Marine institutes want to measure one spot on the abyssal seabed for a year, with no cable to shore and no ship on station. They need a seafloor observatory lander: a free-falling frame that sinks with a set of instruments, stands on the seabed, and returns to the surface on an acoustic command. A crane lifts it by one hook. A current profiler, 286 mm across the head, looks straight up from it.

Each lander is built to order for one institute, and most orders change an instrument or two. Between deployments the main batteries are changed on the ship's deck, with the instruments left in place.

The maker cuts, welds and machines metal and plastic. At this volume nobody pays for moulds or dies, and its tumbling drum takes nothing longer than 300 mm.

| Item | Target or limit |
|---|---|
| Volume | 2 a year |
| Site | 4,850 m deep, 12 months, about 2 °C |
| Housings of the data hub and of the recall devices | rated for 6,000 m, for later sites |
| Plan size, ready to lift | 1.8 x 1.8 m at most |
| Height, ready to lift | 3.3 m at most |
| Mass in air, ballast included | 1,350 kg at most |
| Lifting point | 24 kN, plumb or 10 degrees off plumb |
| Crane's shackle | 4.75 t bow, 22 mm pin |
| Ship's heave | everything stays held at 2 g |
| Recall | at the surface within 2 hours, with any one recall device dead |
| Profiler | four beams, 20 degrees from vertical, clear on the seabed |
| Supply | 25 V, 1.5 W average for the year; ten instruments, each with its own switched feed and serial line |
| Cost, without instruments | 150,000 dollars at most |

## Design

**What the water and the crane ask**

At 6,000 m the pressure is 61.5 MPa, and at the site about 50 MPa. Rising 4,850 m in 2 hours needs 0.67 m/s. With a drag coefficient of 1 over the full plan, that takes ½ x 1,030 x 0.67² x 2.5 = 580 N of net lift. A year at 1.5 W is 13.1 kWh. The hook's 24 kN is about twice the weight of a 1,210 kg lander; 10 degrees off plumb, 4.2 kN of it pulls sideways.

**Lift without width**

Glass spheres of 432 mm are the usual cheap buoyancy. Set round a well 1,026 mm wide they make the lander 1,890 mm wide, over the limit, and one implosion can break its neighbours. Bought syntactic foam blocks, 496 x 254 x 191 mm, make a wall only 254 mm thick, and the plan comes to 1,534 x 1,634 mm.

Each block displaces 23.9 litres and weighs 13 kg, so it lifts 11.6 kg. Thirty lift 348 kg. The rest of the lander weighs about 257 kg in water, an estimate, which leaves about 91 kg or 890 N. The foam stands high, so the lander floats upright. Glass-fibre rods of M24 hold the blocks between a shelf and a top frame. Two walls start one tier lower, and 191 mm lengths of PVC pipe fill the space above them.

**A frame that must not eat the lift**

The frame is 50 mm square tube with two solid beams, knee braces and a top frame of 40 mm tube, some 28 litres of metal. In steel of the same size it would be 28 x 5.15 = 144 kg heavier, more than the whole net lift. Even with half the metal, steel would weigh 14 x 6.82 - 28 x 1.67 = 49 kg more in water, over half of that lift. So the frame is welded 6061 aluminium, sawn and drilled in jigs, which needs no dies. Closed tubes have holes to flood and drain. Zinc anodes protect the frame, and zinc discs on one leg trim it. Outriggers, foot pads and some other short pieces are tumbled; the open ends of the long shelves are to be broken by 0.4 mm on the router, because they don't fit the drum; that isn't in the model yet.

Welding drops the yield to about 115 MPa, and this sets the walls. In the leaning lift one post pulls up with 17.5 kN, of which 15.7 reach a lower side rail, 265 mm from its leg and 140 mm from a knee brace. With a 6 mm wall the stress would be 15,700 x 265 x 140 / 405 / 13,880 = 104 MPa, too near the yield, and a 4 mm wall would see 137. So the side rails have 8 mm, like the posts: 15,700 x 265 x 140 / 405 / 16,380 = 88 MPa. The beams under the posts are worst at the module's bolt hole beside the post, where the far end's 1.8 kN acts on a lever of 796 mm. A tube with a 4 mm wall would see 1,804 x 796 / 8,130 = 177 MPa there, and one with 10 mm still 105. So the beams are solid bar: 1,804 x 796 / 16,250 = 88 MPa. The sum leaves out the welded ends and the ties at the tops of the posts, which both relieve the beams.

**Lifting from above a profiler that looks up**

A wire sling would fall slack over the profiler. A fixed arch leaves metal standing over the head, where it echoes. So the lift goes through a bail that stands for the crane and folds by 75 degrees on the seabed. Folded, its eye lies 1.25 m to the side and about level with the profiler's head, far outside the beams.

The bail's pivots are 940 mm apart. Its legs are 40 mm solid bar. Leaning, each takes half the side pull with a lever of 683 mm up to the gusset: 2,084 x 683 / 10,670 = 133 MPa, plus 11 from the pull, makes 144. As welded that fails, so the whole bail is solution treated and aged back to T6, with a yield of 240. The rafters are estimated at 159 MPa. The eye's 26 mm hole takes the shackle's pin. Acetal bushes on 24 mm stainless pins carry 17,500 / (24 x 40) = 18 MPa.

A shock cord makes the bail fold the right way. A vane damper of 200 N m s/rad slows it near people's heads, and relief valves at 120 N m spare the damper when the crane snatches the bail up. An acetal pin locks the bail upright on deck.

**Letting go of the ballast**

The ballast is a 40 mm steel plate, flame-cut, about 350 kg. One central release would be simpler, but if it dies the lander stays down. Two releases therefore hold the ends of one bar, and the plate hangs from its middle. When either opens, the bar tips about 18 degrees and slides off the other hook on acetal shoes.

At 2 g each hook carries 3.6 kN. The bar, 15 mm thick, is then worst in its taper, 140 mm from the hook: 3,600 x 140 / 3,300 = 153 MPa, against 235. The hook's bend, 28 x 20 mm, sees 3,600 x 26/88 x 91 / 2,610 = 37 MPa, against 275. A polyurethane spring holds the plate against the feet with 4.6 kN. A stop sleeve sets that pull, however hard the screw is tightened. Cones with 32 degree flanks locate the feet and let go when tilted.

**Four newton metres against the hook**

If the motor's shaft held the hook directly, it would have to slide out from under 3.6 kN: at a friction of 0.5 and 8 mm radius, 14 N m. A hook and a latch cut the load first: 3,600 x 26/88 x 23/55 = 445 N. Sliding then takes 1.8 N m. The sea pushes the 12.7 mm shaft in with 7.8 kN, which costs about 0.4 N m on a needle thrust bearing. The gearmotor gives 4 N m, so 1.8 are left for the seals. The sliding pin is silicon nitride, since titanium on titanium galls. The quarter turn has hard stops, and two switches report it.

**Housings at two depths**

The housings of the hub and the releases are machined from titanium grade 5. The release tube has the worst wall. At its clamp groove, 134 outside and 104 bore, the hoop stress is 2 x 61.5 x 134² / (134² - 104²) = 309 MPa. In the 2.4 mm deep recess at its mouth, 142 by 114 mm, the same sum gives 346, against 830. Grade 2 yields at 275 and fails. Aluminium 7075 would do for the hub's wall, but not at the edges of its ports, estimated at 630 MPa.

The batteries only have to meet the site's depth, so cost decides: hard-anodised 7075. At the clamp necks, 188 by 150 mm, the hoop stress is 275 MPa, and in the recess at the mouth, 192 by 160 mm, it is 327, against 460. No titanium touches them; their cap screws are PEEK, but for one stainless bonding screw in each base.

Each housing takes two bought packs of 25 V and 156 Ah. Four packs hold 15.6 kWh.

**Instruments that change with every order**

Five of the ten instruments sit round a central mast, in acetal clamps milled from sheet and screwed to laser-cut plates. A new instrument there needs new clamps and some holes. A polyethylene deck carries the profiler at its centre.

The hub has twelve ports round a stub on its lower end: two for the batteries and ten for instruments. One moulded cable runs from each, down to a ring low in the cage and round to its instrument or battery. Inside, three boards give twelve switched and fused outputs. Each release has its own pack, board and transducer.

**Building and servicing it**

The frame is welded first, then set on the ballast. The releases go in, then the two high walls, the module from above, the low walls, the top frame and the bail. For new batteries the bail is folded, each 192 mm lid comes up through a 200 mm hatch in the deck and is moved outward under the profiler's head, and the packs follow as one cartridge.

**Check against the brief**

- Volume: met; no moulds or dies.
- Site depth and year: battery walls met at 327 of 460 MPa; lids estimated at 363 at a port's mouth; edges of ports and screw holes to be pressure tested, and a year's corrosion to be tested.
- 6,000 m: hub and release walls met, 346 of 830 MPa at worst; edges of ports and screw holes to be pressure tested.
- Plan: met, 1,534 x 1,634 mm.
- Height: met, 2,935 mm.
- Mass: about 1,210 kg by estimate; to be weighed.
- 24 kN lift, plumb or 10 degrees off: met by simple sums, with the bail legs at 144 of 240 MPa, the rafters at an estimated 159 and the side rails and beams at 88 of 115. The proof load has to confirm them.
- A line that leads back past the bail's stop: missed; see below.
- Shackle: met; its 22 mm pin has a 26 mm hole, and the 20 mm eye fits its jaw of about 32 mm.
- 2 g: met at the hooks, 37 of 275 MPa, and the bar, 153 of 235. The ballast then pulls with about 7 kN against the spring's 4.6, so the plate sinks some 7 mm off the feet, but stays on its 28 mm cones. The clamps of the instruments, batteries and hub are to be tested.
- Recall: either release should free the plate, but the tipped bar's slope of 0.32 is close to acetal's usual friction of 0.2 to 0.3; about 890 N of lift against 580; the slide off a dead hook, speed and seal drag to be tested before release, and if the bar sticks, it must tip further.
- Profiler's view: met, with the bail folded. The radio beacon's whip then stands highest, 495 mm from the axis, where the beams reach about 250.
- Supply: 15.6 kWh against 13.1, and twelve outputs, each with a serial line, for ten instruments; capacity at 2 °C to be tested.
- Battery change in place: met; the lids have 4 mm a side in their hatches, and the cartridges pass 14 mm outside the profiler's head. The profiler's cable crosses one hatch, and is unplugged and laid aside first.
- Cost: not costed; sawn tube, bought foam and aluminium battery housings serve it, but the lander has to be priced against the 150,000 dollars before release.

I accept some weak spots, but not the last. The welded frame is weakest in a leaning lift, at the side rails and at the beams under the posts. The batteries keep the lander at 4,850 m. The hub opens only with the module lifted out. The bail must not be pulled against its back stop, 15 degrees behind upright. At sea a line can lead further back than that, so the posts, which such a pull would bend, must be made stronger, and either the stop moves back, with a stronger cord, or the bail and forks are made to carry the pull. How far back the line can lead, how strong the posts must then be and which of the two ways is better have to be worked out.

To the buyer: the model that follows still shows the posts and the bail without this change. That holds up its release, because a lander could fall from the crane.

design.py (build123d, millimetres) builds the pieces and their assembly, and ends with product, the parts list, where each made piece names the folder of its shop programs. Part 1 of 5:

FILE: design.py
"""Deep-sea seafloor observatory lander: an instrument module in a foam-walled frame, with a folding bail and twin ballast releases."""

import math
from collections import namedtuple

from build123d import *


Bar = namedtuple("Bar", "w h wall length mitres holes", defaults=((0, 0), ()))  # a sawn tube along x; round if h is None, solid if wall is w / 2
Bore = namedtuple("Bore", "at way d depth thread sink reamed", defaults=(0, 0, False))  # tapped for the length `thread`, countersunk to `sink`
Housing = namedtuple("Housing", "outer bore length flange")
Station = namedtuple("Station", "d radius angle")  # an upright instrument round the mast
Saddle = namedtuple("Saddle", "w h bolt")  # a slit block; h and bolt are from its bore's axis
Bracket = namedtuple("Bracket", "flange leg holes")  # the foot of a bent plate

UP = (Align.CENTER, Align.CENTER, Align.MIN)
DOWN = (Align.CENTER, Align.CENTER, Align.MAX)
X, Y, Z = Vector(1, 0, 0), Vector(0, 1, 0), Vector(0, 0, 1)
FLIP = Rot(180, 0, 0)
SIDES = (1, -1)
CORNERS = [(1, 1), (-1, 1), (-1, -1), (1, -1)]


def sin(angle):
    return math.sin(math.radians(angle))


def cos(angle):
    return math.cos(math.radians(angle))


def tan(angle):
    return math.tan(math.radians(angle))


def polar(radius, angle, z=0):
    return Vector(radius * cos(angle), radius * sin(angle), z)


def turn(angle):
    return Rot(0, 0, angle)


def facing(point, way):
    """A place whose z axis points along way."""
    return Location(Plane(point, z_dir=way))


def lying(point, way, up=Z):
    """A place whose x axis points along way."""
    return Location(Plane(point, x_dir=way, z_dir=up))


def spot(place, x=0, y=0, z=0):
    return (place * Pos(x, y, z)).position


def groove(r, root, a, b):
    """The corners of a groove from z = a to b, down to the diameter root."""
    return [(r, a), (root / 2, a), (root / 2, b), (r, b)]


def across(xs, d, size, way=Z):
    """Holes through both walls of a tube."""
    return [Bore(X * x + way * size / 2, -way, d, size + 2) for x in xs]


# ---------------------------------------------------------------- standard sizes
PORT, SLEEVE_THREAD, POWER_THREAD = 11.11, 15.88, 17.46  # 7/16-20 UNF bulkhead port; locking sleeves 5/8-18 UNF for signals and 11/16-20 UN for the batteries
PORT_SINK, PORT_SEAT_D, PORT_SEAT = 11.8, 25, 0.5  # a port's chamfer stays inside the bulkhead's O-ring, size 014; a spot face and its depth
PITCH = {2: 0.4, 3: 0.5, 4: 0.7, 5: 0.8, 6: 1, 8: 1.25, 10: 1.5, 12: 1.75, 16: 2, 20: 2.5, 24: 3, PORT: 1.27, SLEEVE_THREAD: 1.41, POWER_THREAD: 1.27}
TAP_DRILL = {2: 1.6, 3: 2.5, 4: 3.3, 5: 4.2, 6: 5, 8: 6.8, 10: 8.5, 12: 10.2, 20: 17.5, PORT: 9.9}
CLEAR = {3: 3.4, 5: 5.5, 6: 6.6, 8: 9, 10: 11}
SOCKET_HEAD = {2: (3.8, 1.5), 3: (5.5, 2.5), 5: (8.5, 4), 6: (10, 5), 8: (13, 6)}  # ISO 4762: head, key
NUT = {3: (5.5, 2.4), 5: (8, 4.7), 6: (10, 5.2), 8: (13, 6.8), 10: (16, 8.4), 12: (18, 10.8), 16: (24, 14.8), 24: (36, 21.5)}  # ISO 4032: flats, height
FLANGE_HEAD = {5: (11.8, 5.4), 6: (14.2, 6.6), 8: (18, 8.1)}  # DIN 6921: flange, height
FLANGE_NUT = {5: (11.8, 7.1), 8: (17.9, 9.4)}  # DIN 6926: flange, height
LOCK_NUT = {3: 4, 5: 6.2, 6: 7, 8: 9.2, 10: 11.4, 16: 19.6}  # height
BOLT_HEAD = {5: 3.5, 6: 4, 8: 5.3, 10: 6.4, 12: 7.5}  # ISO 4017: height
WASHER = {8: (8.4, 16, 1.6), 16: (17, 30, 3), 24: (25, 44, 4)}  # ISO 7089
WASHER_T = WASHER[8][2]
WIDE_WASHER = (8.4, 24, 2)  # ISO 7093 M8
SUNK = 2.24  # ISO 10642: head over thread
CELL_D, CELL_H = 33.4, 61.6  # lithium D cell, IEC R20
BOARD_T = 1.6
BAR_CORNER = 3  # the largest corner radius of square tube and bar
FLOOD = 8  # every closed tube floods and drains through holes of 4 to 8 mm

# ---------------------------------------------------------------- foam walls and top frame
FOAM_TOP = 1510  # over the seabed
BLOCK_L, BLOCK_W, BLOCK_H, BLOCK_EDGE, BLOCK_HOLE = 496, 254, 191, 5, 25
STACK_PITCH, TIERS = 500, 3
LOW_WALL_X, HIGH_WALL_Y = 640, 690
HIGH_BASE = FOAM_TOP - TIERS * BLOCK_H
LOW_BASE = HIGH_BASE - BLOCK_H
ROD_D, ROD_HOLE, ROD_THREAD = 24, 24.5, 100
ROD_PITCH = STACK_PITCH / 2
LOW_RODS = [(k - 2.5) * ROD_PITCH for k in range(6)]
HIGH_RODS = LOW_RODS[1:5]
LONG_ROD, SHORT_ROD, CORNER_ROD, ROD_UNDER = 980, 790, 765, 86
SLEEVE = Bar(28, None, 1.5, BLOCK_H)
RAIL, RAIL_WALL = 40, 3
RAIL_Z = FOAM_TOP + RAIL / 2
BRACE_X, BRACE_ANGLE, BRACE_D = 400, 35, 22
BRACE_FOOT_L, BRACE_FOOT_H, BRACE_FOOT_T, BRACE_SCREW = 120, 32, 10, 48
RAIL_VENT_X = 505
BRACE_SCREW_X = [LOW_WALL_X + a * BRACE_X + b * BRACE_SCREW for a, b in CORNERS]
CRUSH_SLEEVE = Bar(10, None, 1.8, RAIL - RAIL_WALL)  # carries a brace screw's pull through the rail
TOP_SIDE_RAIL = Bar(RAIL, RAIL, RAIL_WALL, 2 * HIGH_WALL_Y, (45, -45), across([HIGH_WALL_Y + y for y in LOW_RODS], ROD_HOLE, RAIL)
                    + [Bore((HIGH_WALL_Y, 0, -RAIL / 2), Z, FLOOD, RAIL_WALL + 1)])
TOP_END_RAIL = Bar(RAIL, RAIL, RAIL_WALL, 2 * LOW_WALL_X, (45, -45), across([LOW_WALL_X + x for x in HIGH_RODS], ROD_HOLE, RAIL)
                   + across([*BRACE_SCREW_X, LOW_WALL_X + RAIL_VENT_X], CLEAR[6], RAIL, Y)
                   + [Bore((x, -RAIL / 2, 0), Y, CRUSH_SLEEVE.w + 0.2, RAIL_WALL + 1) for x in BRACE_SCREW_X])
BRACE_L = (LOW_WALL_X - RAIL / 2 - BRACE_X) / cos(BRACE_ANGLE)
CORNER_BRACE = Bar(BRACE_D, None, 2, BRACE_L, (BRACE_ANGLE - 90, BRACE_ANGLE), across([BRACE_L / 2], 4, BRACE_D))
BRACE_FOOT_HOLES = [Bore((s * BRACE_SCREW, 0, BRACE_FOOT_T), -Z, 6, BRACE_FOOT_T + 3, BRACE_FOOT_T + 2) for s in SIDES]

# ---------------------------------------------------------------- bail
AZIMUTH = -35  # of the bail's axis; the module and the releases are set square to it
PIVOT_R, PIVOT_Z = 470, FOAM_TOP + 95
BAIL_RANGE = (-15, 75)  # folded, it clears the profiler's beams, and the tie rods as its buffers give
LIFT_LOAD, LIFT_LEAD = 24000, 10  # twice the lander's weight, on a line that leads along the pivots
# The welded bail is solution treated and aged to T6 again (yield 240 MPa). That lift puts 144 MPa in its legs, 159 in its rafters and 69 in its eye.
BAIL, BAIL_WALL, CROSS_H, CROSS_WALL = 40, 6, 50, 4  # the legs are solid bar and the rest is tube
KNEE_Z, RAFTER_SLOPE, CROSS_Z, CROSS_SLOPE = 826, 40, 884, 17.5
FOOT_W, FOOT_T, FOOT_H, FOOT_HUB, FOOT_HEEL, FOOT_BORE = 56, 44, 103, 25, 42, 30
FORK_W, FORK_T, FORK_UP, FORK_DOWN, FORK_GAP, FORK_FLOOR = 90, 76, 40, 60, 52, 46  # each foot floats 2.2 either way, for the spans of the two weldments
PIN_D, PIN_PLAY, PIN_FLANGE_D, PIN_FLANGE_T, PIN_HEX, PIN_HEX_H = 24, 0.06, 56, 5, 24, 9
PIN_SCREWS = [polar(20.5, a) for a in (30, 150)]
STOP_BOLT_Y, STOP_BOLT_Z = 20, -32
BUFFER_T, BUFFER_TOP, BUFFER_NOTCH, BUFFER_HOLE = FORK_GAP, -16, 27.5, 10
BUFFER_HOLES = [Bore((s * STOP_BOLT_Y, STOP_BOLT_Z + 0.9, BUFFER_T), -Z, BUFFER_HOLE, BUFFER_T + 1) for s in SIDES]  # free above the bolts, so that a blow spares them
LOCK_AT, LOCK_D, LOCK_PULL, LOCK_KNOB_D, LOCK_KNOB_L, LOCK_GROOVE = Vector(-30, 28), 8, 100, 20, 24, (12, 10, 14)
LOCK_HOLE, LOCK_SLACK = 16, 5.5  # the pin goes in anywhere from upright to 11 degrees back, and the cord then draws the foot against it
LOCK_PROFILE = [(0, -FORK_T), (LOCK_D / 2 - 0.5, -FORK_T), (LOCK_D / 2, 2 - FORK_T), (LOCK_D / 2, 0), (LOCK_KNOB_D / 2, 0), *groove(LOCK_KNOB_D / 2, *LOCK_GROOVE), (LOCK_KNOB_D / 2, LOCK_KNOB_L), (0, LOCK_KNOB_L)]
LANYARD_D, LANYARD_BIGHT = 3, [(410, 0, 1550), (410, 40, 1550)]  # slack for the pin's pull hangs behind the fork
DAMPER_D, DAMPER_L, DAMPER_GAP, DAMPER_FOOT, DAMPER_SHAFT, DAMPER_SINK = 80, 60, 14, -9, 20, 6.5  # on the inner face of the far fork
DAMPER_ARM, DAMPER_ARM_W, DAMPER_ARM_T, PRONG_D, PRONG_L, PRONG_PLAY = 75, 24, 10, 14, 42, 1
DAMPER_SCREWS = [polar(32, a) for a in (215, 270, 325)]
FOOT_LUG = [(-FOOT_W / 2, 46), (-44, 36)]
FOOT_HOLES = [Bore((0, 0, FOOT_T), -Z, FOOT_BORE, FOOT_T + 3, reamed=True), Bore(LOCK_AT.rotate(Axis.Z, -LOCK_SLACK) + Z * FOOT_T, -Z, LOCK_HOLE, FOOT_T + 2)]
CORD_D, CORD_ON_CROSS, CORD_ON_BRACE = 6, 299, 32
BUSH_L, BUSH_FLANGE_D, BUSH_FLANGE_T = 20, 44, 1.8
EYE_T, EYE_W, EYE_Z, EYE_BELOW, EYE_HOLE = 20, 80, 1290, 112, 26  # for the 22 mm pin of a 4.75 t bow shackle
GUSSET_T = 4
KNEE_MITRE = (90 - RAFTER_SLOPE) / 2
LEG_IN, LEG_OUT = PIVOT_R - BAIL / 2, PIVOT_R + BAIL / 2
KNEE_OUT = KNEE_Z + BAIL / 2 * tan(KNEE_MITRE)
GUSSET = [(LEG_IN, 683), (LEG_OUT, 683), (LEG_OUT, KNEE_OUT), (LEG_OUT - 120 * cos(RAFTER_SLOPE), KNEE_OUT + 120 * sin(RAFTER_SLOPE)), (305, 822), (305, 768)]
CROSS_END = (KNEE_Z + PIVOT_R * tan(RAFTER_SLOPE) - BAIL / 2 / cos(RAFTER_SLOPE) - CROSS_Z) / (tan(RAFTER_SLOPE) + tan(CROSS_SLOPE)) / cos(CROSS_SLOPE)
CROSS_START, CROSS_GAP = LEG_IN / cos(CROSS_SLOPE), CROSS_H / 2 / sin(2 * CROSS_SLOPE)
CROSS_MITRES = (CROSS_SLOPE, RAFTER_SLOPE + CROSS_SLOPE - 90)
LAP_MITRE = 2 * CROSS_SLOPE - 90
BAIL_LEG = Bar(BAIL, BAIL, BAIL / 2, KNEE_Z - FOOT_H, (0, KNEE_MITRE))
RAFTER = Bar(BAIL, BAIL, BAIL_WALL, (PIVOT_R - EYE_T / 2) / cos(RAFTER_SLOPE), (KNEE_MITRE, -RAFTER_SLOPE), across([540], 6, BAIL))
LONG_CROSS = Bar(CROSS_H, BAIL, CROSS_WALL, CROSS_START + CROSS_END, CROSS_MITRES, across([680], 6, BAIL))
LOWER_CROSS = Bar(CROSS_H, BAIL, CROSS_WALL, CROSS_START - CROSS_GAP, (CROSS_MITRES[0], LAP_MITRE), across([200], 6, BAIL))
UPPER_CROSS = Bar(CROSS_H, BAIL, CROSS_WALL, CROSS_END - CROSS_GAP, (LAP_MITRE, CROSS_MITRES[1]), across([160], 6, BAIL))
FORK_HOLES = ([Bore((FORK_T / 2, 0, 0), -X, PIN_D, FORK_T + 3, reamed=True)]
              + [Bore((FORK_T / 2, p.X, p.Y), -X, 5, 15, 14) for p in PIN_SCREWS]
              + [Bore((FORK_T / 2, s * STOP_BOLT_Y, STOP_BOLT_Z), -X, 8, 17, 15) for s in SIDES]
              + [Bore((-FORK_T / 2, s * STOP_BOLT_Y, STOP_BOLT_Z), X, 8.5, 15) for s in SIDES])
LOCK_FORK_HOLES = FORK_HOLES + [Bore((-FORK_T / 2, LOCK_AT.X, LOCK_AT.Y), X, LOCK_D + 0.2, FORK_T + 2)]
DAMPER_FORK_HOLES = FORK_HOLES + [Bore((-FORK_T / 2, p.X, p.Y), X, 6, 16, 14) for p in DAMPER_SCREWS]
PIN_HOLES = [Bore(p + Z * PIN_FLANGE_T, -Z, CLEAR[5], PIN_FLANGE_T + 1) for p in PIN_SCREWS]
PIN_R = (PIN_D - PIN_PLAY) / 2
PIN_PROFILE = [(0, -FORK_T), (PIN_R - 1, -FORK_T), (PIN_R, 2 - FORK_T), (PIN_R, 0), (PIN_FLANGE_D / 2, 0), (PIN_FLANGE_D / 2, PIN_FLANGE_T - 1), (PIN_FLANGE_D / 2 - 1, PIN_FLANGE_T), (0, PIN_FLANGE_T)]
BUSH_R = FOOT_BORE / 2 + 0.04  # pressed in
BUSH_PROFILE = [(PIN_D / 2 + 0.05, -BUSH_L), (BUSH_R - 0.5, -BUSH_L), (BUSH_R, 1 - BUSH_L), (BUSH_R, 0), (BUSH_FLANGE_D / 2, 0), (BUSH_FLANGE_D / 2, BUSH_FLANGE_T), (PIN_D / 2 + 0.05, BUSH_FLANGE_T)]

# ---------------------------------------------------------------- lower frame and ballast
TUBE, TUBE_WALL, SIDE_WALL, POST_WALL = 50, 4, 8, 8
LEG_X, LEG_Y, BEAM_Y, POST_X = 485, 535, 270, 385
BALLAST_L, BALLAST_W, BALLAST_T, BALLAST_VENT, BALLAST_EDGE = 1120, 1220, 40, 280, 2
BALLAST_VENTS = [polar(r, AZIMUTH + a) for r, a in ((480, 90), (480, 270), (340, 0), (340, 180))]
FOOT_PAD, FOOT_PAD_T = 100, 10
LOCATOR_D, CONE_D, CONE_TIP_D, CONE_H = 25, 48, 14, 28  # a flank of 32 degrees lets go at any tilt that the lander can stand at
SHOE_T, SHOE_MOUTH, SHOE_BORE, SHOE_SPIGOT = 20, 54, 30, 40
SHOE_SCREWS = [Vector(s * 40, 0) for s in SIDES]
BASE_TOP, RING_TOP, KNEE_RISE, ANODE_Z = 320, 1210, 380, 385
TRIM_Z, TRIM_D, TRIM_T = 535, 160, 50
LEG_FOOT = BALLAST_T + SHOE_T + FOOT_PAD_T
HOOP_R, HOOP_D, HOOP_SEAM, HOOP_ARC = 412, 25, 15, 359.9
MOUNT_ANGLE = math.degrees(math.asin(BEAM_Y / HOOP_R))
MOUNT_X = HOOP_R * cos(MOUNT_ANGLE)


def frame_tube(length, holes=None):
    return Bar(TUBE, TUBE, TUBE_WALL, length, holes=holes or across([length / 2], FLOOD, TUBE))


def sleeved(xs):
    """Bolt holes whose lower wall is opened for a sleeve."""
    return across(xs, CLEAR[10], TUBE) + [Bore((x, 0, -TUBE / 2), Z, FRAME_SLEEVE.w + 0.5, TUBE_WALL + 1) for x in xs]


FRAME_SLEEVE = Bar(16, None, 2.5, TUBE - TUBE_WALL)
LEG = frame_tube(RING_TOP - LEG_FOOT, sleeved([ANODE_Z - LEG_FOOT, TRIM_Z - LEG_FOOT]))
SIDE_RAIL = frame_tube(2 * LEG_Y - TUBE)._replace(wall=SIDE_WALL)
END_RAIL = frame_tube(2 * LEG_X - TUBE)
BEAM = frame_tube(END_RAIL.length, across([END_RAIL.length / 2 + s * MOUNT_X for s in SIDES], CLEAR[10], TUBE))._replace(wall=TUBE / 2)  # solid, for the pull of its post
CROSS_BEAM = frame_tube(2 * BEAM_Y - TUBE)
OUTRIGGER = frame_tube(LOW_WALL_X - LEG_X - TUBE)
LONG_SHELF = frame_tube(1400, across([700 + y for y in LOW_RODS], ROD_HOLE, TUBE))
SHELF_EDGE = 0.4  # the open ends of the long shelves are broken by this much
SHORT_SHELF = frame_tube(2 * LEG_X + TUBE, across([LEG_X + TUBE / 2 + x for x in HIGH_RODS], ROD_HOLE, TUBE))
POST = frame_tube(PIVOT_Z - FORK_DOWN - BASE_TOP, across([60], FLOOD, TUBE))._replace(wall=POST_WALL)
POST_TIE = frame_tube(LEG_X - POST_X - TUBE)
KNEE_BRACE = Bar(RAIL, RAIL, RAIL_WALL, KNEE_RISE / sin(45), (-45, 45), across([70], FLOOD, RAIL))
BAR_Z, BAR_T, BAR_H, BAR_END_H, BAR_NECK = 215, 15, 80, 24, 54
BAR_END, HOOK_LOAD = 530, 3600  # each hook is rated for half the ballast at 2 g
BAR_SHOE_W, BAR_SHOE_L, BAR_SHOE_H, BAR_SHOE_T, BAR_SHOE_PLAY, BAR_SHOE_BOLT = 20, 50, 18, 3, 0.2, Vector(0, -42, 11)  # the bolt from the shoe's lower end edge
BAR_SHOE_Z = BAR_Z - BAR_END_H / 2 - BAR_SHOE_T
# The link's screw is run home on its stop sleeve, which squeezes the spring by 10 mm: 4.6 kN, however hard the screw is tightened.
# Bar, frame and pins give by LINK_GIVE under that pull. They are drawn unbent, so the spring is drawn shorter by as much.
LINK_D, LINK_SCREW_L, LINK_PIN, LINK_GRIP, LINK_RANGE = 12, 140, 20, 80, (-12, 8)
SPRING_D, SPRING_BORE, SPRING_FREE, SPRING_LOADED = 50, 17, 80, 70  # ISO 10069-1
LINK_GIVE = 3
SPRING_FITTED = SPRING_LOADED - LINK_GIVE
STIRRUP_LEDGE, STIRRUP_W, STIRRUP_FLOOR_T, STIRRUP_CHEEK_T, STIRRUP_Z, STIRRUP_NOSE = 6, 74, 12, 8, BALLAST_T + 15, 25
CROSSHEAD_L, CROSSHEAD_W, CROSSHEAD_T = 88, 50, 10
SPRING_Z = STIRRUP_Z + STIRRUP_FLOOR_T
CROSSHEAD_Z = SPRING_Z + SPRING_FITTED
STOP_SLEEVE = Bar(16, None, 1.8, CROSSHEAD_Z - BALLAST_T)  # quenched and tempered tube, which takes the screw's whole preload
LINK_SPACER = Bar(25, None, 2, (LINK_GRIP - BAR_T - 1) / 2 - STIRRUP_CHEEK_T)
LINK_PIN_STUD = (16, -LINK_GRIP, -LINK_GRIP - 27)  # ISO 7379 shoulder screw
STIRRUP_CHEEK_HOLES = [Bore((0, 0, STIRRUP_CHEEK_T), -Z, LINK_PIN + 0.2, STIRRUP_CHEEK_T + 2)]
LOCATOR_PROFILE = [(0, 0), (LOCATOR_D / 2, 0), (LOCATOR_D / 2, BALLAST_T), (CONE_D / 2, BALLAST_T), (CONE_D / 2, BALLAST_T + 1), (CONE_TIP_D / 2, BALLAST_T + CONE_H), (0, BALLAST_T + CONE_H)]
SHOE_TOP = SHOE_T + FOOT_PAD_T - 1
SHOE_PROFILE = [(SHOE_MOUTH / 2, 0), (FOOT_PAD / 2, 0), (FOOT_PAD / 2, SHOE_T), (SHOE_SPIGOT / 2, SHOE_T), (SHOE_SPIGOT / 2, SHOE_TOP - 1), (SHOE_SPIGOT / 2 - 1, SHOE_TOP), (SHOE_BORE / 2, SHOE_TOP), (SHOE_BORE / 2, SHOE_T)]
SHOE_HOLES = [Bore(p + Z * SHOE_T, -Z, 6, SHOE_T + 3, SHOE_T + 2) for p in SHOE_SCREWS]
FOOT_PAD_HOLES = [Bore(p + Z * FOOT_PAD_T, -Z, CLEAR[6], FOOT_PAD_T + 1) for p in SHOE_SCREWS]
BALLAST_HOLES = ([Bore((0, 0, BALLAST_T), -Z, LINK_D, BALLAST_T + 8, BALLAST_T + 5)]
                 + [Bore((a * LEG_X, b * LEG_Y, BALLAST_T), -Z, LOCATOR_D + 0.2, BALLAST_T + 2) for a, b in CORNERS])
BAR_HOLES = ([Bore((0, 0, BAR_T), -Z, LINK_PIN + 0.5, BAR_T + 2)]
             + [Bore((s * (BAR_END + BAR_SHOE_BOLT.Y), BAR_SHOE_Z + BAR_SHOE_BOLT.Z - BAR_Z, BAR_T), -Z, CLEAR[5], BAR_T + 2) for s in SIDES])
BAR_SHOE_HOLES = [Bore(BAR_SHOE_BOLT + X * BAR_SHOE_W / 2, -X, CLEAR[5], BAR_SHOE_W + 1)]

# ---------------------------------------------------------------- pressure housings
BATTERY, HUB, RELEASE = Housing(192, 150, 860, 30), Housing(160, 114, 600, 30), Housing(142, 104, 520, 28)
BATTERY_LID = BATTERY._replace(flange=40)  # thicker than the base, for its ports
BATTERY_ENDS = (BATTERY, BATTERY_LID)
SPIGOT, SEAL_BORE_L = 18, 22
SPIGOT_PLAY = {**dict.fromkeys(BATTERY_ENDS, 0.08), HUB: 0.05, RELEASE: 0.05}  # a side; the batteries' leaves room for the anodising
FACE_RECESS_W, FACE_RECESS_H = 5, 2.4  # for an O-ring of 3 mm cord
LEAD_IN, LEAD_ANGLE = 1, 20  # a mouth opens wider than the ring that enters it
GROOVE_Z, GROOVE_W, GROOVE_H, BACKUP_W = 7, 4.8, 2.8, 1.4  # for an O-ring of 3.5 mm cord, with a backup ring on its dry side
GROOVE_END = GROOVE_Z + GROOVE_W + BACKUP_W
CAP_SCREWS, CAP_SCREW_EDGE, PORT_EDGE, HANDLE_PITCH = 6, {**dict.fromkeys(BATTERY_ENDS, 8), HUB: 5.5}, 23, 90
HUB_LID_PORTS, CAP_ANODE_AT, CAP_ANODE = (28, -28), Vector(36, 45), (40, 20)
LID_PLUG, LID_LOOP = (25, 10, 8), 10  # a lid's lead lies in a loop this far inside the bore
STUB_FLATS, STUB_L, STUB_BORE, STUB_FLOOR, STUB_ROWS = 84, 90, 50, 14, (24, 60)
POWER_PORTS = (8, 10)  # of the stub's twelve
PACK_LAYERS, PACK_ROD, PACK_FOOT_D, PACK_FOOT_T = 6, 798, 140, 12
PACK_FOOT_HOLES = [Bore((0, 0, PACK_FOOT_T), -Z, 8, PACK_FOOT_T + 4, PACK_FOOT_T + 3)]
EYE_NUT = (20, 36, 8.5, 36)  # DIN 582 M8: collar and eye's bore, eye, collar's height, height
PACK_H = PACK_LAYERS * (CELL_H + 1)
BAND_RIM, BAND_GROOVE, BAND_DEPTH, BAND_TAPER = 7.5, 16, 4, 15  # the release's split clamps bear on 15 degree flanks
BAND_H, BAND_R, BAND_LUG, BAND_BOLT, BAND_EAR, BAND_GAP = 30, 80, 104, 93, 16, 1


def cap_screw_circle(housing):
    return [polar(housing.outer / 2 - CAP_SCREW_EDGE[housing], (k + 0.5) * 360 / CAP_SCREWS) for k in range(CAP_SCREWS)]


def port(x, y, housing):
    return Bore((x, y, -housing.flange), Z, PORT, housing.flange + SPIGOT + 2, 15, PORT_SINK)


def band_groove(housing):
    """From the joint outward, as (radius, distance)."""
    r = housing.outer / 2
    return [(r, BAND_RIM), (r - BAND_DEPTH, BAND_RIM + BAND_DEPTH * tan(BAND_TAPER)), (r - BAND_DEPTH, BAND_GROOVE), (r, BAND_GROOVE)]


def tube_mouth(housing):
    """The recess for the face ring, the lead-in and the seal bore, as (radius, depth)."""
    r = housing.bore / 2
    return [(r + FACE_RECESS_W, 0), (r + FACE_RECESS_W, FACE_RECESS_H), (r + LEAD_IN, FACE_RECESS_H), (r, FACE_RECESS_H + LEAD_IN / tan(LEAD_ANGLE)), (r, SEAL_BORE_L), (r - 1, SEAL_BORE_L + 1)]


def cap_profile(housing):
    """The joint is at z = 0, the spigot above it."""
    r, outer = housing.bore / 2 - SPIGOT_PLAY[housing], housing.outer / 2
    band = [(a, -b) for a, b in band_groove(housing)[::-1]] if housing == RELEASE else []
    seal = groove(r, housing.bore - 2 * GROOVE_H, GROOVE_Z, GROOVE_END)
    return [(0, -housing.flange), (outer - 1, -housing.flange), (outer, 1 - housing.flange), *band, (outer, 0), (r, 0), *seal, (r, SPIGOT - 2), (r - 0.7, SPIGOT), (0, SPIGOT)]


def tube_holes(housing):
    return [Bore(p + Z * z, way, 5, 17, 14) for p in cap_screw_circle(housing) for z, way in ((0, Z), (housing.length, -Z))]


def flange_holes(housing):
    return [Bore(p - Z * housing.flange, Z, CLEAR[5], housing.flange + 1) for p in cap_screw_circle(housing)]


def lid_ports(housing):
    """The sockets, and last the relief valve."""
    return [polar(housing.bore / 2 - PORT_EDGE, a) for a in (*(HUB_LID_PORTS if housing == HUB else [0]), 180)]


def anode_holes(housing):
    return [Bore(CAP_ANODE_AT - Z * housing.flange, Z, 6, 16, 13)] if housing in BATTERY_ENDS else []


def jack_points(housing):
    """Two M8 threads over the tube's wall take nylon screws that jack the lid off. On the batteries, greased nylon plugs keep the sea out of them."""
    return [X * s * (housing.bore / 2 + FACE_RECESS_W + housing.outer / 2) / 2 for s in SIDES]


def lid_holes(housing):
    return (flange_holes(housing) + anode_holes(housing) + [port(p.X, p.Y, housing) for p in lid_ports(housing)]
            + [Bore((0, s * HANDLE_PITCH / 2, -housing.flange), Z, 6, 16, 13) for s in SIDES]
            + [Bore(p - Z * housing.flange, Z, 8, housing.flange + 5, housing.flange + 3) for p in jack_points(housing)])


CHASSIS_W, CHASSIS_L, CHASSIS_T, CHASSIS_TAB, CHASSIS_NOTCH = 100, 540, 3, 24, (52, 45)
CHASSIS_SCREW_X, CHASSIS_SCREW_Z = 40, 16
CARD_W, CARD_L, CARD_Y, CARD_EDGE, CARD_SPACER = 96, 200, (170, 400), 5, 8
CARD_HOLES = [(a * (CARD_W / 2 - CARD_EDGE), b * (CARD_L / 2 - CARD_EDGE)) for a in SIDES for b in (-1, 0, 1)]
CARD_PORTS = [(36, y) for y in (-66, -22, 22, 66)]  # sockets along one edge
CARD_BUS, CARD_POWER = (-36, 60), (-36, -60)
DISC_T, DISC_WAY = 6, (0, 32, 30)
CHASSIS_FEET = [(s * CHASSIS_SCREW_X, CHASSIS_T / 2 - CHASSIS_SCREW_Z) for s in SIDES]
CHASSIS_HOLES = ([Bore((s * CHASSIS_SCREW_X, 0, CHASSIS_SCREW_Z), Y, CLEAR[5], CHASSIS_T + 1) for s in SIDES]
                 + [Bore((s * CHASSIS_SCREW_X, CHASSIS_L, CHASSIS_SCREW_Z), -Y, CLEAR[5], CHASSIS_T + 1) for s in SIDES])
STUB_PORTS = [facing(polar(STUB_FLATS / 2 - PORT_SEAT, a, -HUB.flange - row), polar(1, a)) for row in STUB_ROWS for a in range(30, 360, 60)]
STUB_WALL = (STUB_FLATS - STUB_BORE) / 2
HUB_BASE_HOLES = flange_holes(HUB) + [Bore((x, y, SPIGOT), -Z, 5, 14, 11) for x, y in CHASSIS_FEET]
STUB_HOLES = [Bore(p.position, p.position - spot(p, z=1), PORT, STUB_WALL + 3, 14, PORT_SINK) for p in STUB_PORTS]
BATTERY_BASE_HOLES = flange_holes(BATTERY) + anode_holes(BATTERY) + [Bore((0, 0, SPIGOT), -Z, 8, 18, 14)]

# ---------------------------------------------------------------- acoustic release, from the underside of its lower cap
RELEASE_R, RELEASE_PAD_T, RELEASE_PAD_D = 520, 10, 160
RELEASE_Z = BASE_TOP + RELEASE_PAD_T
RELEASE_PLATE_W, RELEASE_PLATE_T = 200, 12
RELEASE_WINDOW = (-58, 62, 54)  # from, to, width
RELEASE_SCREWS = [(a * 20, b * 42) for a, b in CORNERS]
RELEASE_PLATE_HOLES = [Bore(spot(turn(AZIMUTH), x, y, RELEASE_PLATE_T), -Z, CLEAR[8], RELEASE_PLATE_T + 1) for x, y in RELEASE_SCREWS]
SHAFT_X, SHAFT_D, SHAFT_TIP_D, SHAFT_END_D = -25, 12.7, 9, 10
KEY_W, KEY_L, KEY_FLOOR, KEY_ROOF = 3, 12, 3.2, 6.4  # DIN 6885; floor and roof from the axis
SHAFT_RANGE, LATCH_RANGE, HOOK_RANGE = 90, 30, 150
CAP_TOP = RELEASE.flange + SPIGOT
THRUST_D, THRUST_T, COLLAR_D, COLLAR_T = 24, 4, 22, 5
COVER_D, COVER_H, COVER_SCREW_R, END_PLAY = 50, 21, 18.5, 0.25
SHAFT_BUSH_D, SHAFT_BUSH_L, SHAFT_BUSH_PLAY = 16, 12, 0.08  # a side, before the press fit and the sea close its bore
SHAFT_SEALS, SHAFT_GROOVE_D, SHAFT_GROOVE_W = (22, 32), 9.9, 2.4  # for O-rings of 1.8 mm cord, each under a backup ring
CAM_D, CAM_Z, CAM_H, CAM_SCREW_Z, SHAFT_TOP = 24, 68, 28, 6.5, 80.5
CAM_HUB_D, LOBE_H, LOBE_START, LOBE_ARC = 17, 10, -50, 10
DOWEL_D, DOWEL_L, DOWEL_SEAT, CAM_ARM_ROOT, CAM_ARM_Z = 5, 20, 8, 5.5, 8  # one dowel is the cam's arm, and two in the cover stop it
CHASSIS_ROD_R, CHASSIS_ROD_L, SPACER = 42, 484, Bar(8, None, 1.2, 51)
SHELF_D, SHELF_T, SHELF_WAY = 100, 3, (polar(40, 300), 12)
MOTOR_D, MOTOR_L, MOTOR_BOSS, MOTOR_SCREW_R = 32, 92, 16, 13
SWITCH_FACE, SWITCH_SIZE, SWITCH_HOLES, SWITCH_ANGLE = 14, (10, 20, 6.4), [(21, s * 4.75) for s in SIDES], 54
LEAF_PIN, LEAF_L, LEAF_H, LEAF_ANGLE, LEAF_RANGE = Vector(13, -9), 15, 4, 18, 15
LEAF_PRESSED = (12.9, 0) * 2  # the "locked" switch of each release stands pressed
MOTOR_SHELF_Z = CAP_TOP + SPACER.length
BOARD_Z = MOTOR_SHELF_Z + SHELF_T + 2 * SPACER.length
PACK_SHELF_Z = BOARD_Z + BOARD_T + SPACER.length
RELEASE_PACK_H = 4 * (CELL_H + 1)
TOP_SHELF_Z = PACK_SHELF_Z + SHELF_T + RELEASE_PACK_H
RELEASE_SOCKETS = {"pack": (31, -15), "plug": (31, 15), "transducer": (18, 36), "motor": (-2, -38), "locked": (-35, -17), "open": (-35, 17)}
RELEASE_PORT_R, SOCKET_PITCH = 38, 3.96
CHEEK_T, CHEEK_GAP, LEVER_T, CLEVIS_PIN_D, CLIP_GROOVE, CLIP_T, CLIP_FLOAT = 8, 21, 20, 12, 9, 1.1, 0.8
CHEEK_BACK, CHEEK_FRONT, CHEEK_ROOT = -54, 48, 3  # the cheeks stand in slots of the cap
CHEEK_STAY_AT, CHEEK_STAY_D, CHEEK_STAY_END, CHEEK_STAY_REACH, LEVER_BUSH_D = Vector(-42, -85), 14, 8, 6, 15
LATCH_PIN, HOOK_PIN, LEVER_BOSS = Vector(30, -24), Vector(-26, -135), 14
LATCH_ARM, LATCH_TIP, LATCH_SLOT, LATCH_SLOT_END = 20, -37, 10, -12
CATCH_X, CATCH_TOP, CATCH_LAP = 44, -42, 10
TEE_D, TEE_L, TEE_PRESS = 5, 20, 0.02
TEE_Z = LATCH_PIN.Y - LATCH_ARM / 2 - TEE_D / 2
HOOK_SEAT = BAR_SHOE_Z - RELEASE_Z
HOOK_STOP_R, HOOK_STOP_ANGLE, HEEL_R = 25, 100, 32
HOOK_STOP = HOOK_PIN + polar(HOOK_STOP_R, HOOK_STOP_ANGLE)
HEEL_ANGLE = HOOK_STOP_ANGLE + math.degrees(math.asin(CLEVIS_PIN_D / 2 / HOOK_STOP_R)) + HOOK_RANGE
LATCH_STOP = LATCH_PIN + Vector(-38, -(LATCH_ARM + CLEVIS_PIN_D) / 2).rotate(Axis.Z, LATCH_RANGE)
CLEVIS_PINS = [LATCH_PIN, LATCH_STOP, HOOK_STOP, HOOK_PIN]
DETENT_R, DETENT_ANGLE, DETENT_L, DETENT_BALL, DETENT_OUT, DETENT_SEAT = 24, 140, 16, 5, 1.5, 4  # M8 spring plunger
DETENT_AT, HOOK_DIMPLE = (HOOK_PIN + polar(DETENT_R, DETENT_ANGLE + a) for a in (0, HOOK_RANGE))
HOOK_HOLES = [Bore(HOOK_DIMPLE + Z * LEVER_T, -Z, DETENT_SEAT, 3)]
CHEEK = [(CHEEK_BACK, CHEEK_ROOT), (CHEEK_BACK, -152), (-12, -152), (-12, -92), (14, -80), (CHEEK_FRONT, -42), (CHEEK_FRONT, CHEEK_ROOT)]
CHEEK_HOLES = ([Bore(p + Z * CHEEK_T, -Z, CLEVIS_PIN_D, CHEEK_T + 2, reamed=True) for p in CLEVIS_PINS]
               + [Bore((SHAFT_X, TEE_Z, CHEEK_T), -Z, 8, CHEEK_T + 1), Bore(DETENT_AT + Z * CHEEK_T, -Z, 8, CHEEK_T + 5, CHEEK_T + 3)])
LEVER_BUSH_R = LEVER_BUSH_D / 2 + 0.04  # pressed in
LEVER_BUSH_PROFILE = [(CLEVIS_PIN_D / 2 + 0.08, 0), (LEVER_BUSH_R, 0), (LEVER_BUSH_R, LEVER_T - 1), (LEVER_BUSH_R - 0.4, LEVER_T), (CLEVIS_PIN_D / 2 + 0.08, LEVER_T)]
CLEVIS_GRIP = CHEEK_GAP + 2 * CHEEK_T
CLEVIS_R, CLEVIS_CLIP = CLEVIS_PIN_D / 2 - 0.03, -CLEVIS_GRIP - CLIP_FLOAT
CLEVIS_PIN_PROFILE = [(0, 3), (9, 3), (9, 0), (CLEVIS_R, 0), *groove(CLEVIS_R, CLIP_GROOVE, CLEVIS_CLIP, CLEVIS_CLIP - CLIP_T - 0.05),
                      (CLEVIS_R, CLEVIS_CLIP - 3.2), (CLEVIS_R - 0.6, CLEVIS_CLIP - 4.2), (0, CLEVIS_CLIP - 4.2)]
COLLAR_Z = CAP_TOP + THRUST_T
SHAFT_R, SHAFT_FOOT, SHAFT_STEP = SHAFT_D / 2 - 0.02, TEE_Z - 7, -12
SHAFT_GROOVES = [(CLIP_GROOVE, -CLIP_FLOAT - CLIP_T - 0.05, -CLIP_FLOAT), *[(SHAFT_GROOVE_D, z - SHAFT_GROOVE_W / 2, z + SHAFT_GROOVE_W / 2 + BACKUP_W) for z in SHAFT_SEALS]]
SHAFT_PROFILE = [(0, SHAFT_FOOT), (SHAFT_TIP_D / 2 - 0.5, SHAFT_FOOT), (SHAFT_TIP_D / 2, SHAFT_FOOT + 0.5), (SHAFT_TIP_D / 2, SHAFT_STEP), (SHAFT_R - 0.5, SHAFT_STEP), (SHAFT_R, SHAFT_STEP + 1.5),
                 *[corner for sizes in SHAFT_GROOVES for corner in groove(SHAFT_R, *sizes)],
                 (SHAFT_R, COLLAR_Z), (COLLAR_D / 2, COLLAR_Z), (COLLAR_D / 2, COLLAR_Z + COLLAR_T), (SHAFT_R, COLLAR_Z + COLLAR_T), (SHAFT_R, CAM_Z),
                 (SHAFT_END_D / 2 - 0.02, CAM_Z), (SHAFT_END_D / 2 - 0.02, SHAFT_TOP - 0.5), (SHAFT_END_D / 2 - 0.5, SHAFT_TOP), (0, SHAFT_TOP)]
SHAFT_HOLES = [Bore((0, SHAFT_TIP_D / 2, TEE_Z), -Y, TEE_D, SHAFT_TIP_D + 2, reamed=True)]
SHAFT_BUSH_PROFILE = [(SHAFT_D / 2 + SHAFT_BUSH_PLAY, 0), (SHAFT_BUSH_D / 2 + 0.04, 0), (SHAFT_BUSH_D / 2 + 0.04, SHAFT_BUSH_L - 1), (SHAFT_BUSH_D / 2 - 0.4, SHAFT_BUSH_L), (SHAFT_D / 2 + SHAFT_BUSH_PLAY, SHAFT_BUSH_L)]
COVER_ROOM = 2 * THRUST_T + COLLAR_T + END_PLAY
COVER_PROFILE = [(THRUST_D / 2 + 0.1, 0), (COVER_D / 2, 0), (COVER_D / 2, COVER_H), (6.5, COVER_H), (6.5, COVER_ROOM), (THRUST_D / 2 + 0.1, COVER_ROOM)]
COVER_SCREWS = [polar(COVER_SCREW_R, a) for a in (0, 120, 240)]
SHAFT_STOPS = [polar(COVER_SCREW_R, -s * (SHAFT_RANGE / 2 + math.degrees(math.asin(DOWEL_D / COVER_SCREW_R)))) for s in SIDES]
COVER_HOLES = ([Bore(p + Z * COVER_H, -Z, CLEAR[5], COVER_H + 1) for p in COVER_SCREWS]
               + [Bore(p + Z * COVER_H, -Z, DOWEL_D, COVER_H + 2, reamed=True) for p in SHAFT_STOPS])
CAM_ARM = polar(1, -SHAFT_RANGE / 2)
CAM_HOLES = [Bore((-CAM_D / 2, 0, CAM_SCREW_Z), X, 4, 9.5, 8.5), Bore(CAM_ARM * CAM_D / 2 + Z * CAM_ARM_Z, -CAM_ARM, DOWEL_D, 9, reamed=True)]
CHASSIS_RODS = [polar(CHASSIS_ROD_R, a) for a in (0, 120, 240)]
MOTOR_SCREWS = [polar(MOTOR_SCREW_R, a) for a in (45, 135, 225, 315)]
SWITCH_AT = [Pos(SHAFT_X, 0, 0) * turn(-s * SWITCH_ANGLE) for s in SIDES]
SHELF_HOLES = ([Bore(p + X * SHAFT_X, Z, CLEAR[3], SHELF_T + 1, sink=3 * SUNK) for p in MOTOR_SCREWS]
               + [Bore(spot(at, x, y), Z, 2, SHELF_T + 2, SHELF_T + 1) for at in SWITCH_AT for x, y in SWITCH_HOLES])

RELEASE_BASE_HOLES = ([Bore((x, y, -RELEASE.flange), Z, 8, 19, 15) for x, y in RELEASE_SCREWS]
                      + [Bore(p + (SHAFT_X, 0, SPIGOT), -Z, 5, 14, 11) for p in COVER_SCREWS] + [Bore(p + Z * SPIGOT, -Z, 5, 15, 12) for p in CHASSIS_RODS])
SHAFT_BORE = Bore((SHAFT_X, 0, SPIGOT), -Z, SHAFT_D + 0.1, CAP_TOP + 2, reamed=True)
RELEASE_LID_HOLES = [port(0, y, RELEASE) for y in (-RELEASE_PORT_R, 0, RELEASE_PORT_R)]
BAND_HOLES = [Bore((BAND_BOLT, BAND_GAP, 0), Y, CLEAR[8], BAND_EAR + 1), Bore((-BAND_BOLT, BAND_GAP, 0), Y, 8, BAND_EAR + 5, BAND_EAR + 3)]
BAND_IN, BAND_CHANNEL = RELEASE.outer / 2 - BAND_DEPTH + 0.5, RELEASE.outer / 2 + 0.3

# ---------------------------------------------------------------- instrument module, in the bail's frame
MODULE = turn(AZIMUTH)
DECK_TOP, DECK_T, DECK_D = FOAM_TOP + 110, 20, 860
DECK_Z = DECK_TOP - DECK_T
PAD_D, PAD_H, PAD_COVE = 32, 25, 4  # isolating feet
LOW_HOOP_Z = BASE_TOP + PAD_H + HOOP_D / 2
MAST_PAD_D, MAST_PAD_BORE, MAST_HOLE = 100, 20, 60
HOOP_SEAT, HOOP_SEAT_D = 10.5, 20  # spot faces, from the middle of the bar
UPRIGHT_D, UPRIGHT_L = 16, 904
HIGH_HOOP_Z = LOW_HOOP_Z + 2 * HOOP_SEAT + UPRIGHT_L
HOOP_TOP = HIGH_HOOP_Z + HOOP_D / 2
PILLAR_L = DECK_Z - HIGH_HOOP_Z - HOOP_SEAT
ARMS, BAYS = (0, 120, 240), (60, 180, 300)  # an upright stands at each
PILLARS = BAYS[::2]  # the third would stand in the deck's notch
SPIDER_T, SPIDER_W, SPIDER_END, SPIDER_HUB = 10, 50, 428, 64
MAST_D, MAST_WALL, MAST_FOOT = 76, 4, BASE_TOP + PAD_H
MAST_FIT, NIB_PLAY, NIB_R = 77.6, 0.15, 8
MAST_L = DECK_Z - SPIDER_T - MAST_FOOT
MAST_PAD_PROFILE = [(MAST_PAD_BORE / 2, 0), (MAST_PAD_D / 2, 0), (MAST_PAD_D / 2, PAD_H - SPIDER_T), (MAST_HOLE / 2 - 0.3, PAD_H - SPIDER_T),
                    (MAST_HOLE / 2 - 0.3, PAD_H - 1), (MAST_HOLE / 2 - 1.3, PAD_H), (MAST_PAD_BORE / 2, PAD_H)]
WEB_T, WEB_ROOT, WEB_TIP, WEB_END = 8, 90, 16, 392
WEB_KEY_Z, WEB_TAB_R, WEB_TAB = 45, 220, 30  # a square key goes into the mast, and a tab into the spider
STAR_T, STAR_Z, STAR_HUB = 12, (696, 1076), 120
SPOKES, SPOKE_W, SPOKE_END, SPOKE_Z = (5, 141, 222), 32, 426, HIGH_HOOP_Z - HOOP_D / 2 - SPIDER_T
SPOKE_HOLES = [Bore(polar(HOOP_R, a, SPIDER_T), -Z, 8, SPIDER_T + 4, SPIDER_T + 3) for a in SPOKES]
PEG = Bar(8, None, 4, 94)  # each plate lies on one peg, and is clocked by another in its notches
PEGS = [peg for z, t in (*[(z, STAR_T) for z in STAR_Z], (SPOKE_Z, SPIDER_T)) for peg in ((z - PEG.w / 2, 90), (z + t / 2, 0))]  # height, angle


def into_mast(z, angle, d, depth):
    way = Vector(0, sin(angle), -cos(angle))
    return Bore(X * (z - MAST_FOOT) - way * MAST_D / 2, way, d, depth)


MAST = Bar(MAST_D, None, MAST_WALL, MAST_L, holes=[into_mast(*peg, PEG.w + 0.2, MAST_D + 2) for peg in PEGS]
           + [into_mast(MAST_FOOT + z, a, 1.5 * WEB_T, 2 * MAST_WALL) for z in (WEB_KEY_Z, MAST_L - WEB_KEY_Z) for a in ARMS])
TIE_Z, TIE_SPAN, TIE_H, TIE_GAP, TIE_SLOT, TIE_RELIEF, TIE_THREAD, TIE_BOLTS = RING_TOP + 24, PIVOT_R - HOOP_R, 56, 0.5, 5, 6, 26, (-80, 48)
TIE_POST = Vector(POST_X, -BEAM_Y).rotate(Axis.Z, -AZIMUTH) - X * PIVOT_R
BATTERY_NECK, HUB_NECK = 188, 156
BATTERIES = [Station(BATTERY_NECK, 230, 38), Station(BATTERY_NECK, 230, 176)]
HUB_AT, GUARD_AT, GAUGE_AT, CTD_AT = Station(HUB_NECK, 240, 106), Station(BATTERY_NECK, 228, 292), Station(105, 280, 234), Station(62, 290, 345)
STATIONS = [*BATTERIES, GUARD_AT, HUB_AT, GAUGE_AT, CTD_AT]
BATTERY_Z, HUB_Z, ANALYSER_Z, GAUGE_Z, CTD_Z = 384, 670, 640, 670, 670
CLAMP_H, CLAMP_GAP, CLAMP_EAR, CLAMP_NECK, CLAMP_BOLT, CLAMP_TIP, CLAMP_BACK, CLAMP_FILLET = 40, 1.5, 30, 10, 24, 37, 26, 5.5
TIE_SEAT_HOLES = [Bore((x, TIE_H, CLAMP_H / 2), -Y, CLEAR[8], TIE_H + 1) for x in TIE_BOLTS]
SEAT_SHANK, TIE_SHANK = 8, 4  # the tapped halves are opened this deep, for the screws' plain shanks as the gap closes
TIE_CAP_HOLES = [hole for x in TIE_BOLTS for hole in (Bore((x, TIE_GAP, CLAMP_H / 2), Y, CLEAR[8], TIE_SHANK), Bore((x, TIE_GAP, CLAMP_H / 2), Y, 8, TIE_THREAD + 6, TIE_THREAD + 3))]
CLAMP_TOP = STAR_Z[1] + STAR_T + CLAMP_H + 2  # every instrument has a shoulder here, which catches it if its clamps creep
NECKS = {housing: [(d, z + STAR_T - foot - 2, z + STAR_T - foot + CLAMP_H + 2) for z in STAR_Z] for housing, d, foot in ((BATTERY, BATTERY_NECK, BATTERY_Z), (HUB, HUB_NECK, HUB_Z))}
SADDLE_R, SADDLE_SLIT = 325, 3
SENSOR_SADDLE, FLASHER_SADDLE = Saddle(110, 43, 44), Saddle(88, 31, 34)
TURBIDITY_AT, OPTODE_AT = Station(62, SADDLE_R, 141), Station(36, SADDLE_R, 72)
TURBIDITY_Z, OPTODE_Z = (z - SENSOR_SADDLE.h for z in STAR_Z)  # the turbidity sensor looks under the foam and between the knee braces into open water
SENSOR_BACK = 55
HANGER_L, HANGER_DROP = GUARD_AT.d, 20
ANALYSER_SHOULDER, ANALYSER_H, BAG_H = 300, 340, 440  # the guard stands on the shoulder
GUARD_TOP = FOAM_TOP + 248
GUARD_L = GUARD_TOP - ANALYSER_Z - ANALYSER_SHOULDER
GUARD_SCREW_Z, GUARD_SCREWS = 20, [polar(1, s * 30) for s in SIDES]
GUARD = Bar(GUARD_AT.d, None, 3, GUARD_L, holes=[Bore(X * x + way * GUARD_AT.d / 2, -way, CLEAR[6], 5) for x, way in
                                                [*[(GUARD_L - HANGER_DROP, Z * s) for s in SIDES], *[(GUARD_SCREW_Z, Vector(0, p.Y, p.X)) for p in GUARD_SCREWS]]])
STAY_W, STAY_T, STAY_BEND, STAY_TAB, STAY_FLAT = 40, 4, 6, 16, 26
STAY_ANGLE = 27
STAY_FOOT, STAY_HEAD = polar(HOOP_R, STAY_ANGLE), polar(385, 45)
STAY_RUN, STAY_RISE = (STAY_HEAD - STAY_FOOT).length, DECK_Z - HOOP_TOP
STAY_SLOPE = math.degrees(math.atan2(STAY_RISE - STAY_T, STAY_RUN - 2 * STAY_FLAT))
STAY_HOLES = [Bore((0, 0, STAY_T), -Z, CLEAR[8], STAY_T + 1), Bore((STAY_RUN, 0, STAY_RISE), -Z, CLEAR[8], STAY_T + 1)]
WIFI_ANGLE, WIFI_SCREWS, WIFI_SIZE = 47, (-3, 3), (72, 76, 118)
WIFI_OFFSET, WIFI_WELL, WIFI_CAP, WIFI_HEADS = -8, (14, 38, 20), (-21, 24, 3), [(-8, 92), (8, 88)]  # well and cap: y, diameter, height; screw heads: x, z
FLASHER_FEET = (96.5, 102.5)
MOUNT_ANGLES = [a - AZIMUTH for a in (MOUNT_ANGLE, 180 - MOUNT_ANGLE, 180 + MOUNT_ANGLE, -MOUNT_ANGLE)]
HOOP_BOLTS = [(8, [*ARMS, *BAYS], SIDES), (10, MOUNT_ANGLES, [1]), (8, SPOKES, [1]), (10, FLASHER_FEET, [-1]),
              (8, [STAY_ANGLE + a for a in ARMS], [-1]), (6, [WIFI_ANGLE + a for a in WIFI_SCREWS], [-1])]  # size, angles, spot-faced sides
HOOP_HOLES = [Bore(polar(HOOP_R, a, HOOP_D / 2), -Z, CLEAR[m], HOOP_D + 2) for m, angles, _ in HOOP_BOLTS for a in angles]
HOOP_SEATS = {side: [polar(HOOP_R, a, side * HOOP_SEAT) for _, angles, sides in HOOP_BOLTS if side in sides for a in angles] for side in SIDES}
ADCP_D, ADCP_H, ADCP_HEAD_D, ADCP_HEAD_H, ADCP_BEAM, ADCP_FACE_D, ADCP_FACE_R, ADCP_TURN = 225, 218, 286, 110, 20, 108, 78, -9
ADCP_PORT = facing(polar(155, 75, 110), polar(1, 75))
ADCP_SCREWS = [polar(85, a) for a in BAYS]
MODEM_AT, MODEM_D, MODEM_L, MODEM_FLANGE_D, MODEM_SCREW_R, CAGE_H = Vector(505, -246), 115, 250, 162, 70, 148
MODEM_SCREWS = [polar(MODEM_SCREW_R, a) for a in (0, 120, 240)]
TONGUE_T, TONGUE_TIP_R, TONGUE_CORNER_R = 25, 88, 16
TONGUE_CORNERS = [(256, -358), (225, -130), (330, -52)]
TONGUE_SCREWS = [(262, -300), (255, -140), (375, -130)]
CO2_AT, CO2_D, CO2_H, CO2_NECK = Pos(polar(440, 255)) * turn(255), 160, 230, 45
CO2_SCREWS = [(-45, s * 18) for s in SIDES]
BEACON_D, BEACON_L, BEACON_AT, BEACON_Z = 48, 214, Vector(35, -533), FOAM_TOP + 90
CLIP_H, CLIP_D, CLIP_TAB, CLIP_SLIT, CLIP_BOLT, CLIP_END, CLIP_Z = 16, 60, 20, 2, 54, 68, (10, 83, 156)
BRACKET_T, BRACKET_BEND, BRACKET_POST, BRACKET_TOP, BRACKET_ARM = 8, 14, (462, 502), 178, (-70, -26)
BRACKET_AT = lying((BEACON_AT.X + CLIP_TAB / 2 + BRACKET_T, 0, DECK_Z), -Y, -X)
BEACON_FOOT = Bracket((325, 412), 52, [Bore((x, 0, 32), -Y, CLEAR[8], BRACKET_T + 1) for x in (345, 395)])
ROD_CLAMP_SPAN, ROD_CLAMP_W, ROD_CLAMP_BOLTS = 78, 32, (-34, 46, 94)
FLASHER_AT, FLASHER_CLAMPS = Vector(20, 495), (FOAM_TOP - 60, FOAM_TOP - 112)  # the whip stays under the crossing of the bail as it folds
PLATE_FACE, PLATE_Z, PLATE_TOP = FLASHER_AT.X - FLASHER_SADDLE.h, HOOP_TOP + PAD_H, FOAM_TOP + 15
FLASHER_PLATE_AT = lying((PLATE_FACE, 0, PLATE_Z), Y, -X)
FLASHER_FOOT = Bracket((386, 426), 96, [Bore((p.Y, 0, PLATE_FACE - p.X), -Y, CLEAR[10], BRACKET_T + 1) for p in (polar(HOOP_R, a) for a in FLASHER_FEET)])
HYDROPHONE_AT = Pos(polar(HOOP_R, 120) + polar(ROD_CLAMP_SPAN, 250)) * turn(70)
FLASHER_Z, FLASHER_L, DOME_H, WHIP_L, HYDROPHONE_Z = FOAM_TOP - 282, 361, 92, 550, 1160
DOME_STUD, WHIP_STUD = (20, 0, -14), (6, 0, -10)
ROD_CAP_HOLES = [Bore((x, ROD_CLAMP_W, CLAMP_H / 2), -Y, CLEAR[6], ROD_CLAMP_W) for x in ROD_CLAMP_BOLTS]
ROD_SEAT_HOLES = [Bore(hole.at, -Y, 6, ROD_CLAMP_W + 3, ROD_CLAMP_W + 1) for hole in ROD_CAP_HOLES]
CLIP_HOLES = [Bore((CLIP_BOLT, CLIP_TAB / 2, CLIP_H / 2), -Y, CLEAR[8], CLIP_TAB + 1)]
ARM_SCREWS, LIFT_SCREWS = ([spot(turn(a), x, y) for a in ARMS] for x, y in ((160, 15), (310, -13)))  # eye bolts in place of the outer three lift the module
SPIDER_HOLES = [Bore(p + Z * SPIDER_T, -Z, m, SPIDER_T + 5, SPIDER_T + 3) for m, points in ((6, ARM_SCREWS), (10, LIFT_SCREWS)) for p in points]
DECK_NOTCH, DECK_SLOT, DECK_WINDOW = (345, -42, 100), (polar(307, 251), 64), (290, 60, 30, (28, 160))
DECK_FLAT = 414  # the rim clears the damper's lever
HATCH_D = 200  # over each battery: its lid and its packs lift out through the deck
DECK_EYE_AT, DECK_EYE = Vector(9, -313), (22, 4, 5, 16)  # eye, wire, thread, length
PILLAR_SCREWS, STAY_SCREWS = [polar(HOOP_R, a) for a in PILLARS], [STAY_HEAD.rotate(Axis.Z, a) for a in ARMS]
BRACKET_SCREWS, NECK_SCREWS = [spot(BRACKET_AT, h.at[0], 0, h.at[2]) - Z * DECK_Z for h in BEACON_FOOT.holes], [spot(CO2_AT, x, y) for x, y in CO2_SCREWS]
DECK_SCREWS = {6: ARM_SCREWS, 10: LIFT_SCREWS, 8: [*PILLAR_SCREWS, *STAY_SCREWS, *BRACKET_SCREWS, *NECK_SCREWS, *map(Vector, TONGUE_SCREWS)]}
DECK_HOLES = ([Bore(p + Z * DECK_T, -Z, CLEAR[m], DECK_T + 0.5, sink=m * SUNK) for m, points in DECK_SCREWS.items() for p in points]
              + [Bore(p + Z * DECK_T, -Z, CLEAR[8], DECK_T + 0.5) for p in ADCP_SCREWS] + [Bore(DECK_EYE_AT + Z * DECK_T, -Z, DECK_EYE[2], DECK_T + 3, DECK_T + 2)])
TONGUE_HOLES = ([Bore((x, y, TONGUE_T), -Z, CLEAR[8], TONGUE_T + 0.5) for x, y in TONGUE_SCREWS]
                + [Bore(MODEM_AT + p + Z * TONGUE_T, -Z, CLEAR[6], TONGUE_T + 0.5) for p in MODEM_SCREWS])
PLUG_END = 61


def station(at, z=0):
    """A place on an instrument's axis, with x pointing away from the mast."""
    return turn(at.angle) * Pos(at.radius, 0, z)


def clamp_feet(d):
    return [polar(d / 2 + 16, 90 + s * 22.5) for s in SIDES]


def cap_holes(d):
    return [Bore((s * (d / 2 + CLAMP_BOLT), CLAMP_GAP, CLAMP_H / 2), Y, CLEAR[8], CLAMP_EAR + 1) for s in SIDES]


def seat_holes(d):
    """DIN 6921 M8x60 has 22 mm of thread, and 19 of them bear in the seat: at 3 N m it pulls 2 kN, which is 6 MPa in the acetal's thread."""
    return ([hole._replace(depth=SEAT_SHANK) for hole in cap_holes(d)] + [hole._replace(d=8, depth=CLAMP_EAR + 5, thread=CLAMP_EAR + 3) for hole in cap_holes(d)]
            + [Bore(p + Z * CLAMP_H, -Z, CLEAR[8], CLAMP_H + 1) for p in clamp_feet(d)])


def saddle_holes(size):
    return [Bore((s * size.bolt, size.h, CLAMP_H / 2), -Y, CLEAR[8], 2 * size.h + 1) for s in SIDES]


def tapped_ends(length):
    return [Bore((0, 0, 0), Z, 8, 31, 27), Bore((0, 0, length), -Z, 8, 31, 27)]


STAR_HOLES = [Bore(p + Z * STAR_T, -Z, 8, STAR_T + 4, STAR_T + 3) for p in
              [spot(station(at) * turn(90), *foot) for at in STATIONS for foot in clamp_feet(at.d)]
              + [spot(station(at), 0, s * SENSOR_SADDLE.bolt) for at in (TURBIDITY_AT, OPTODE_AT) for s in SIDES]]
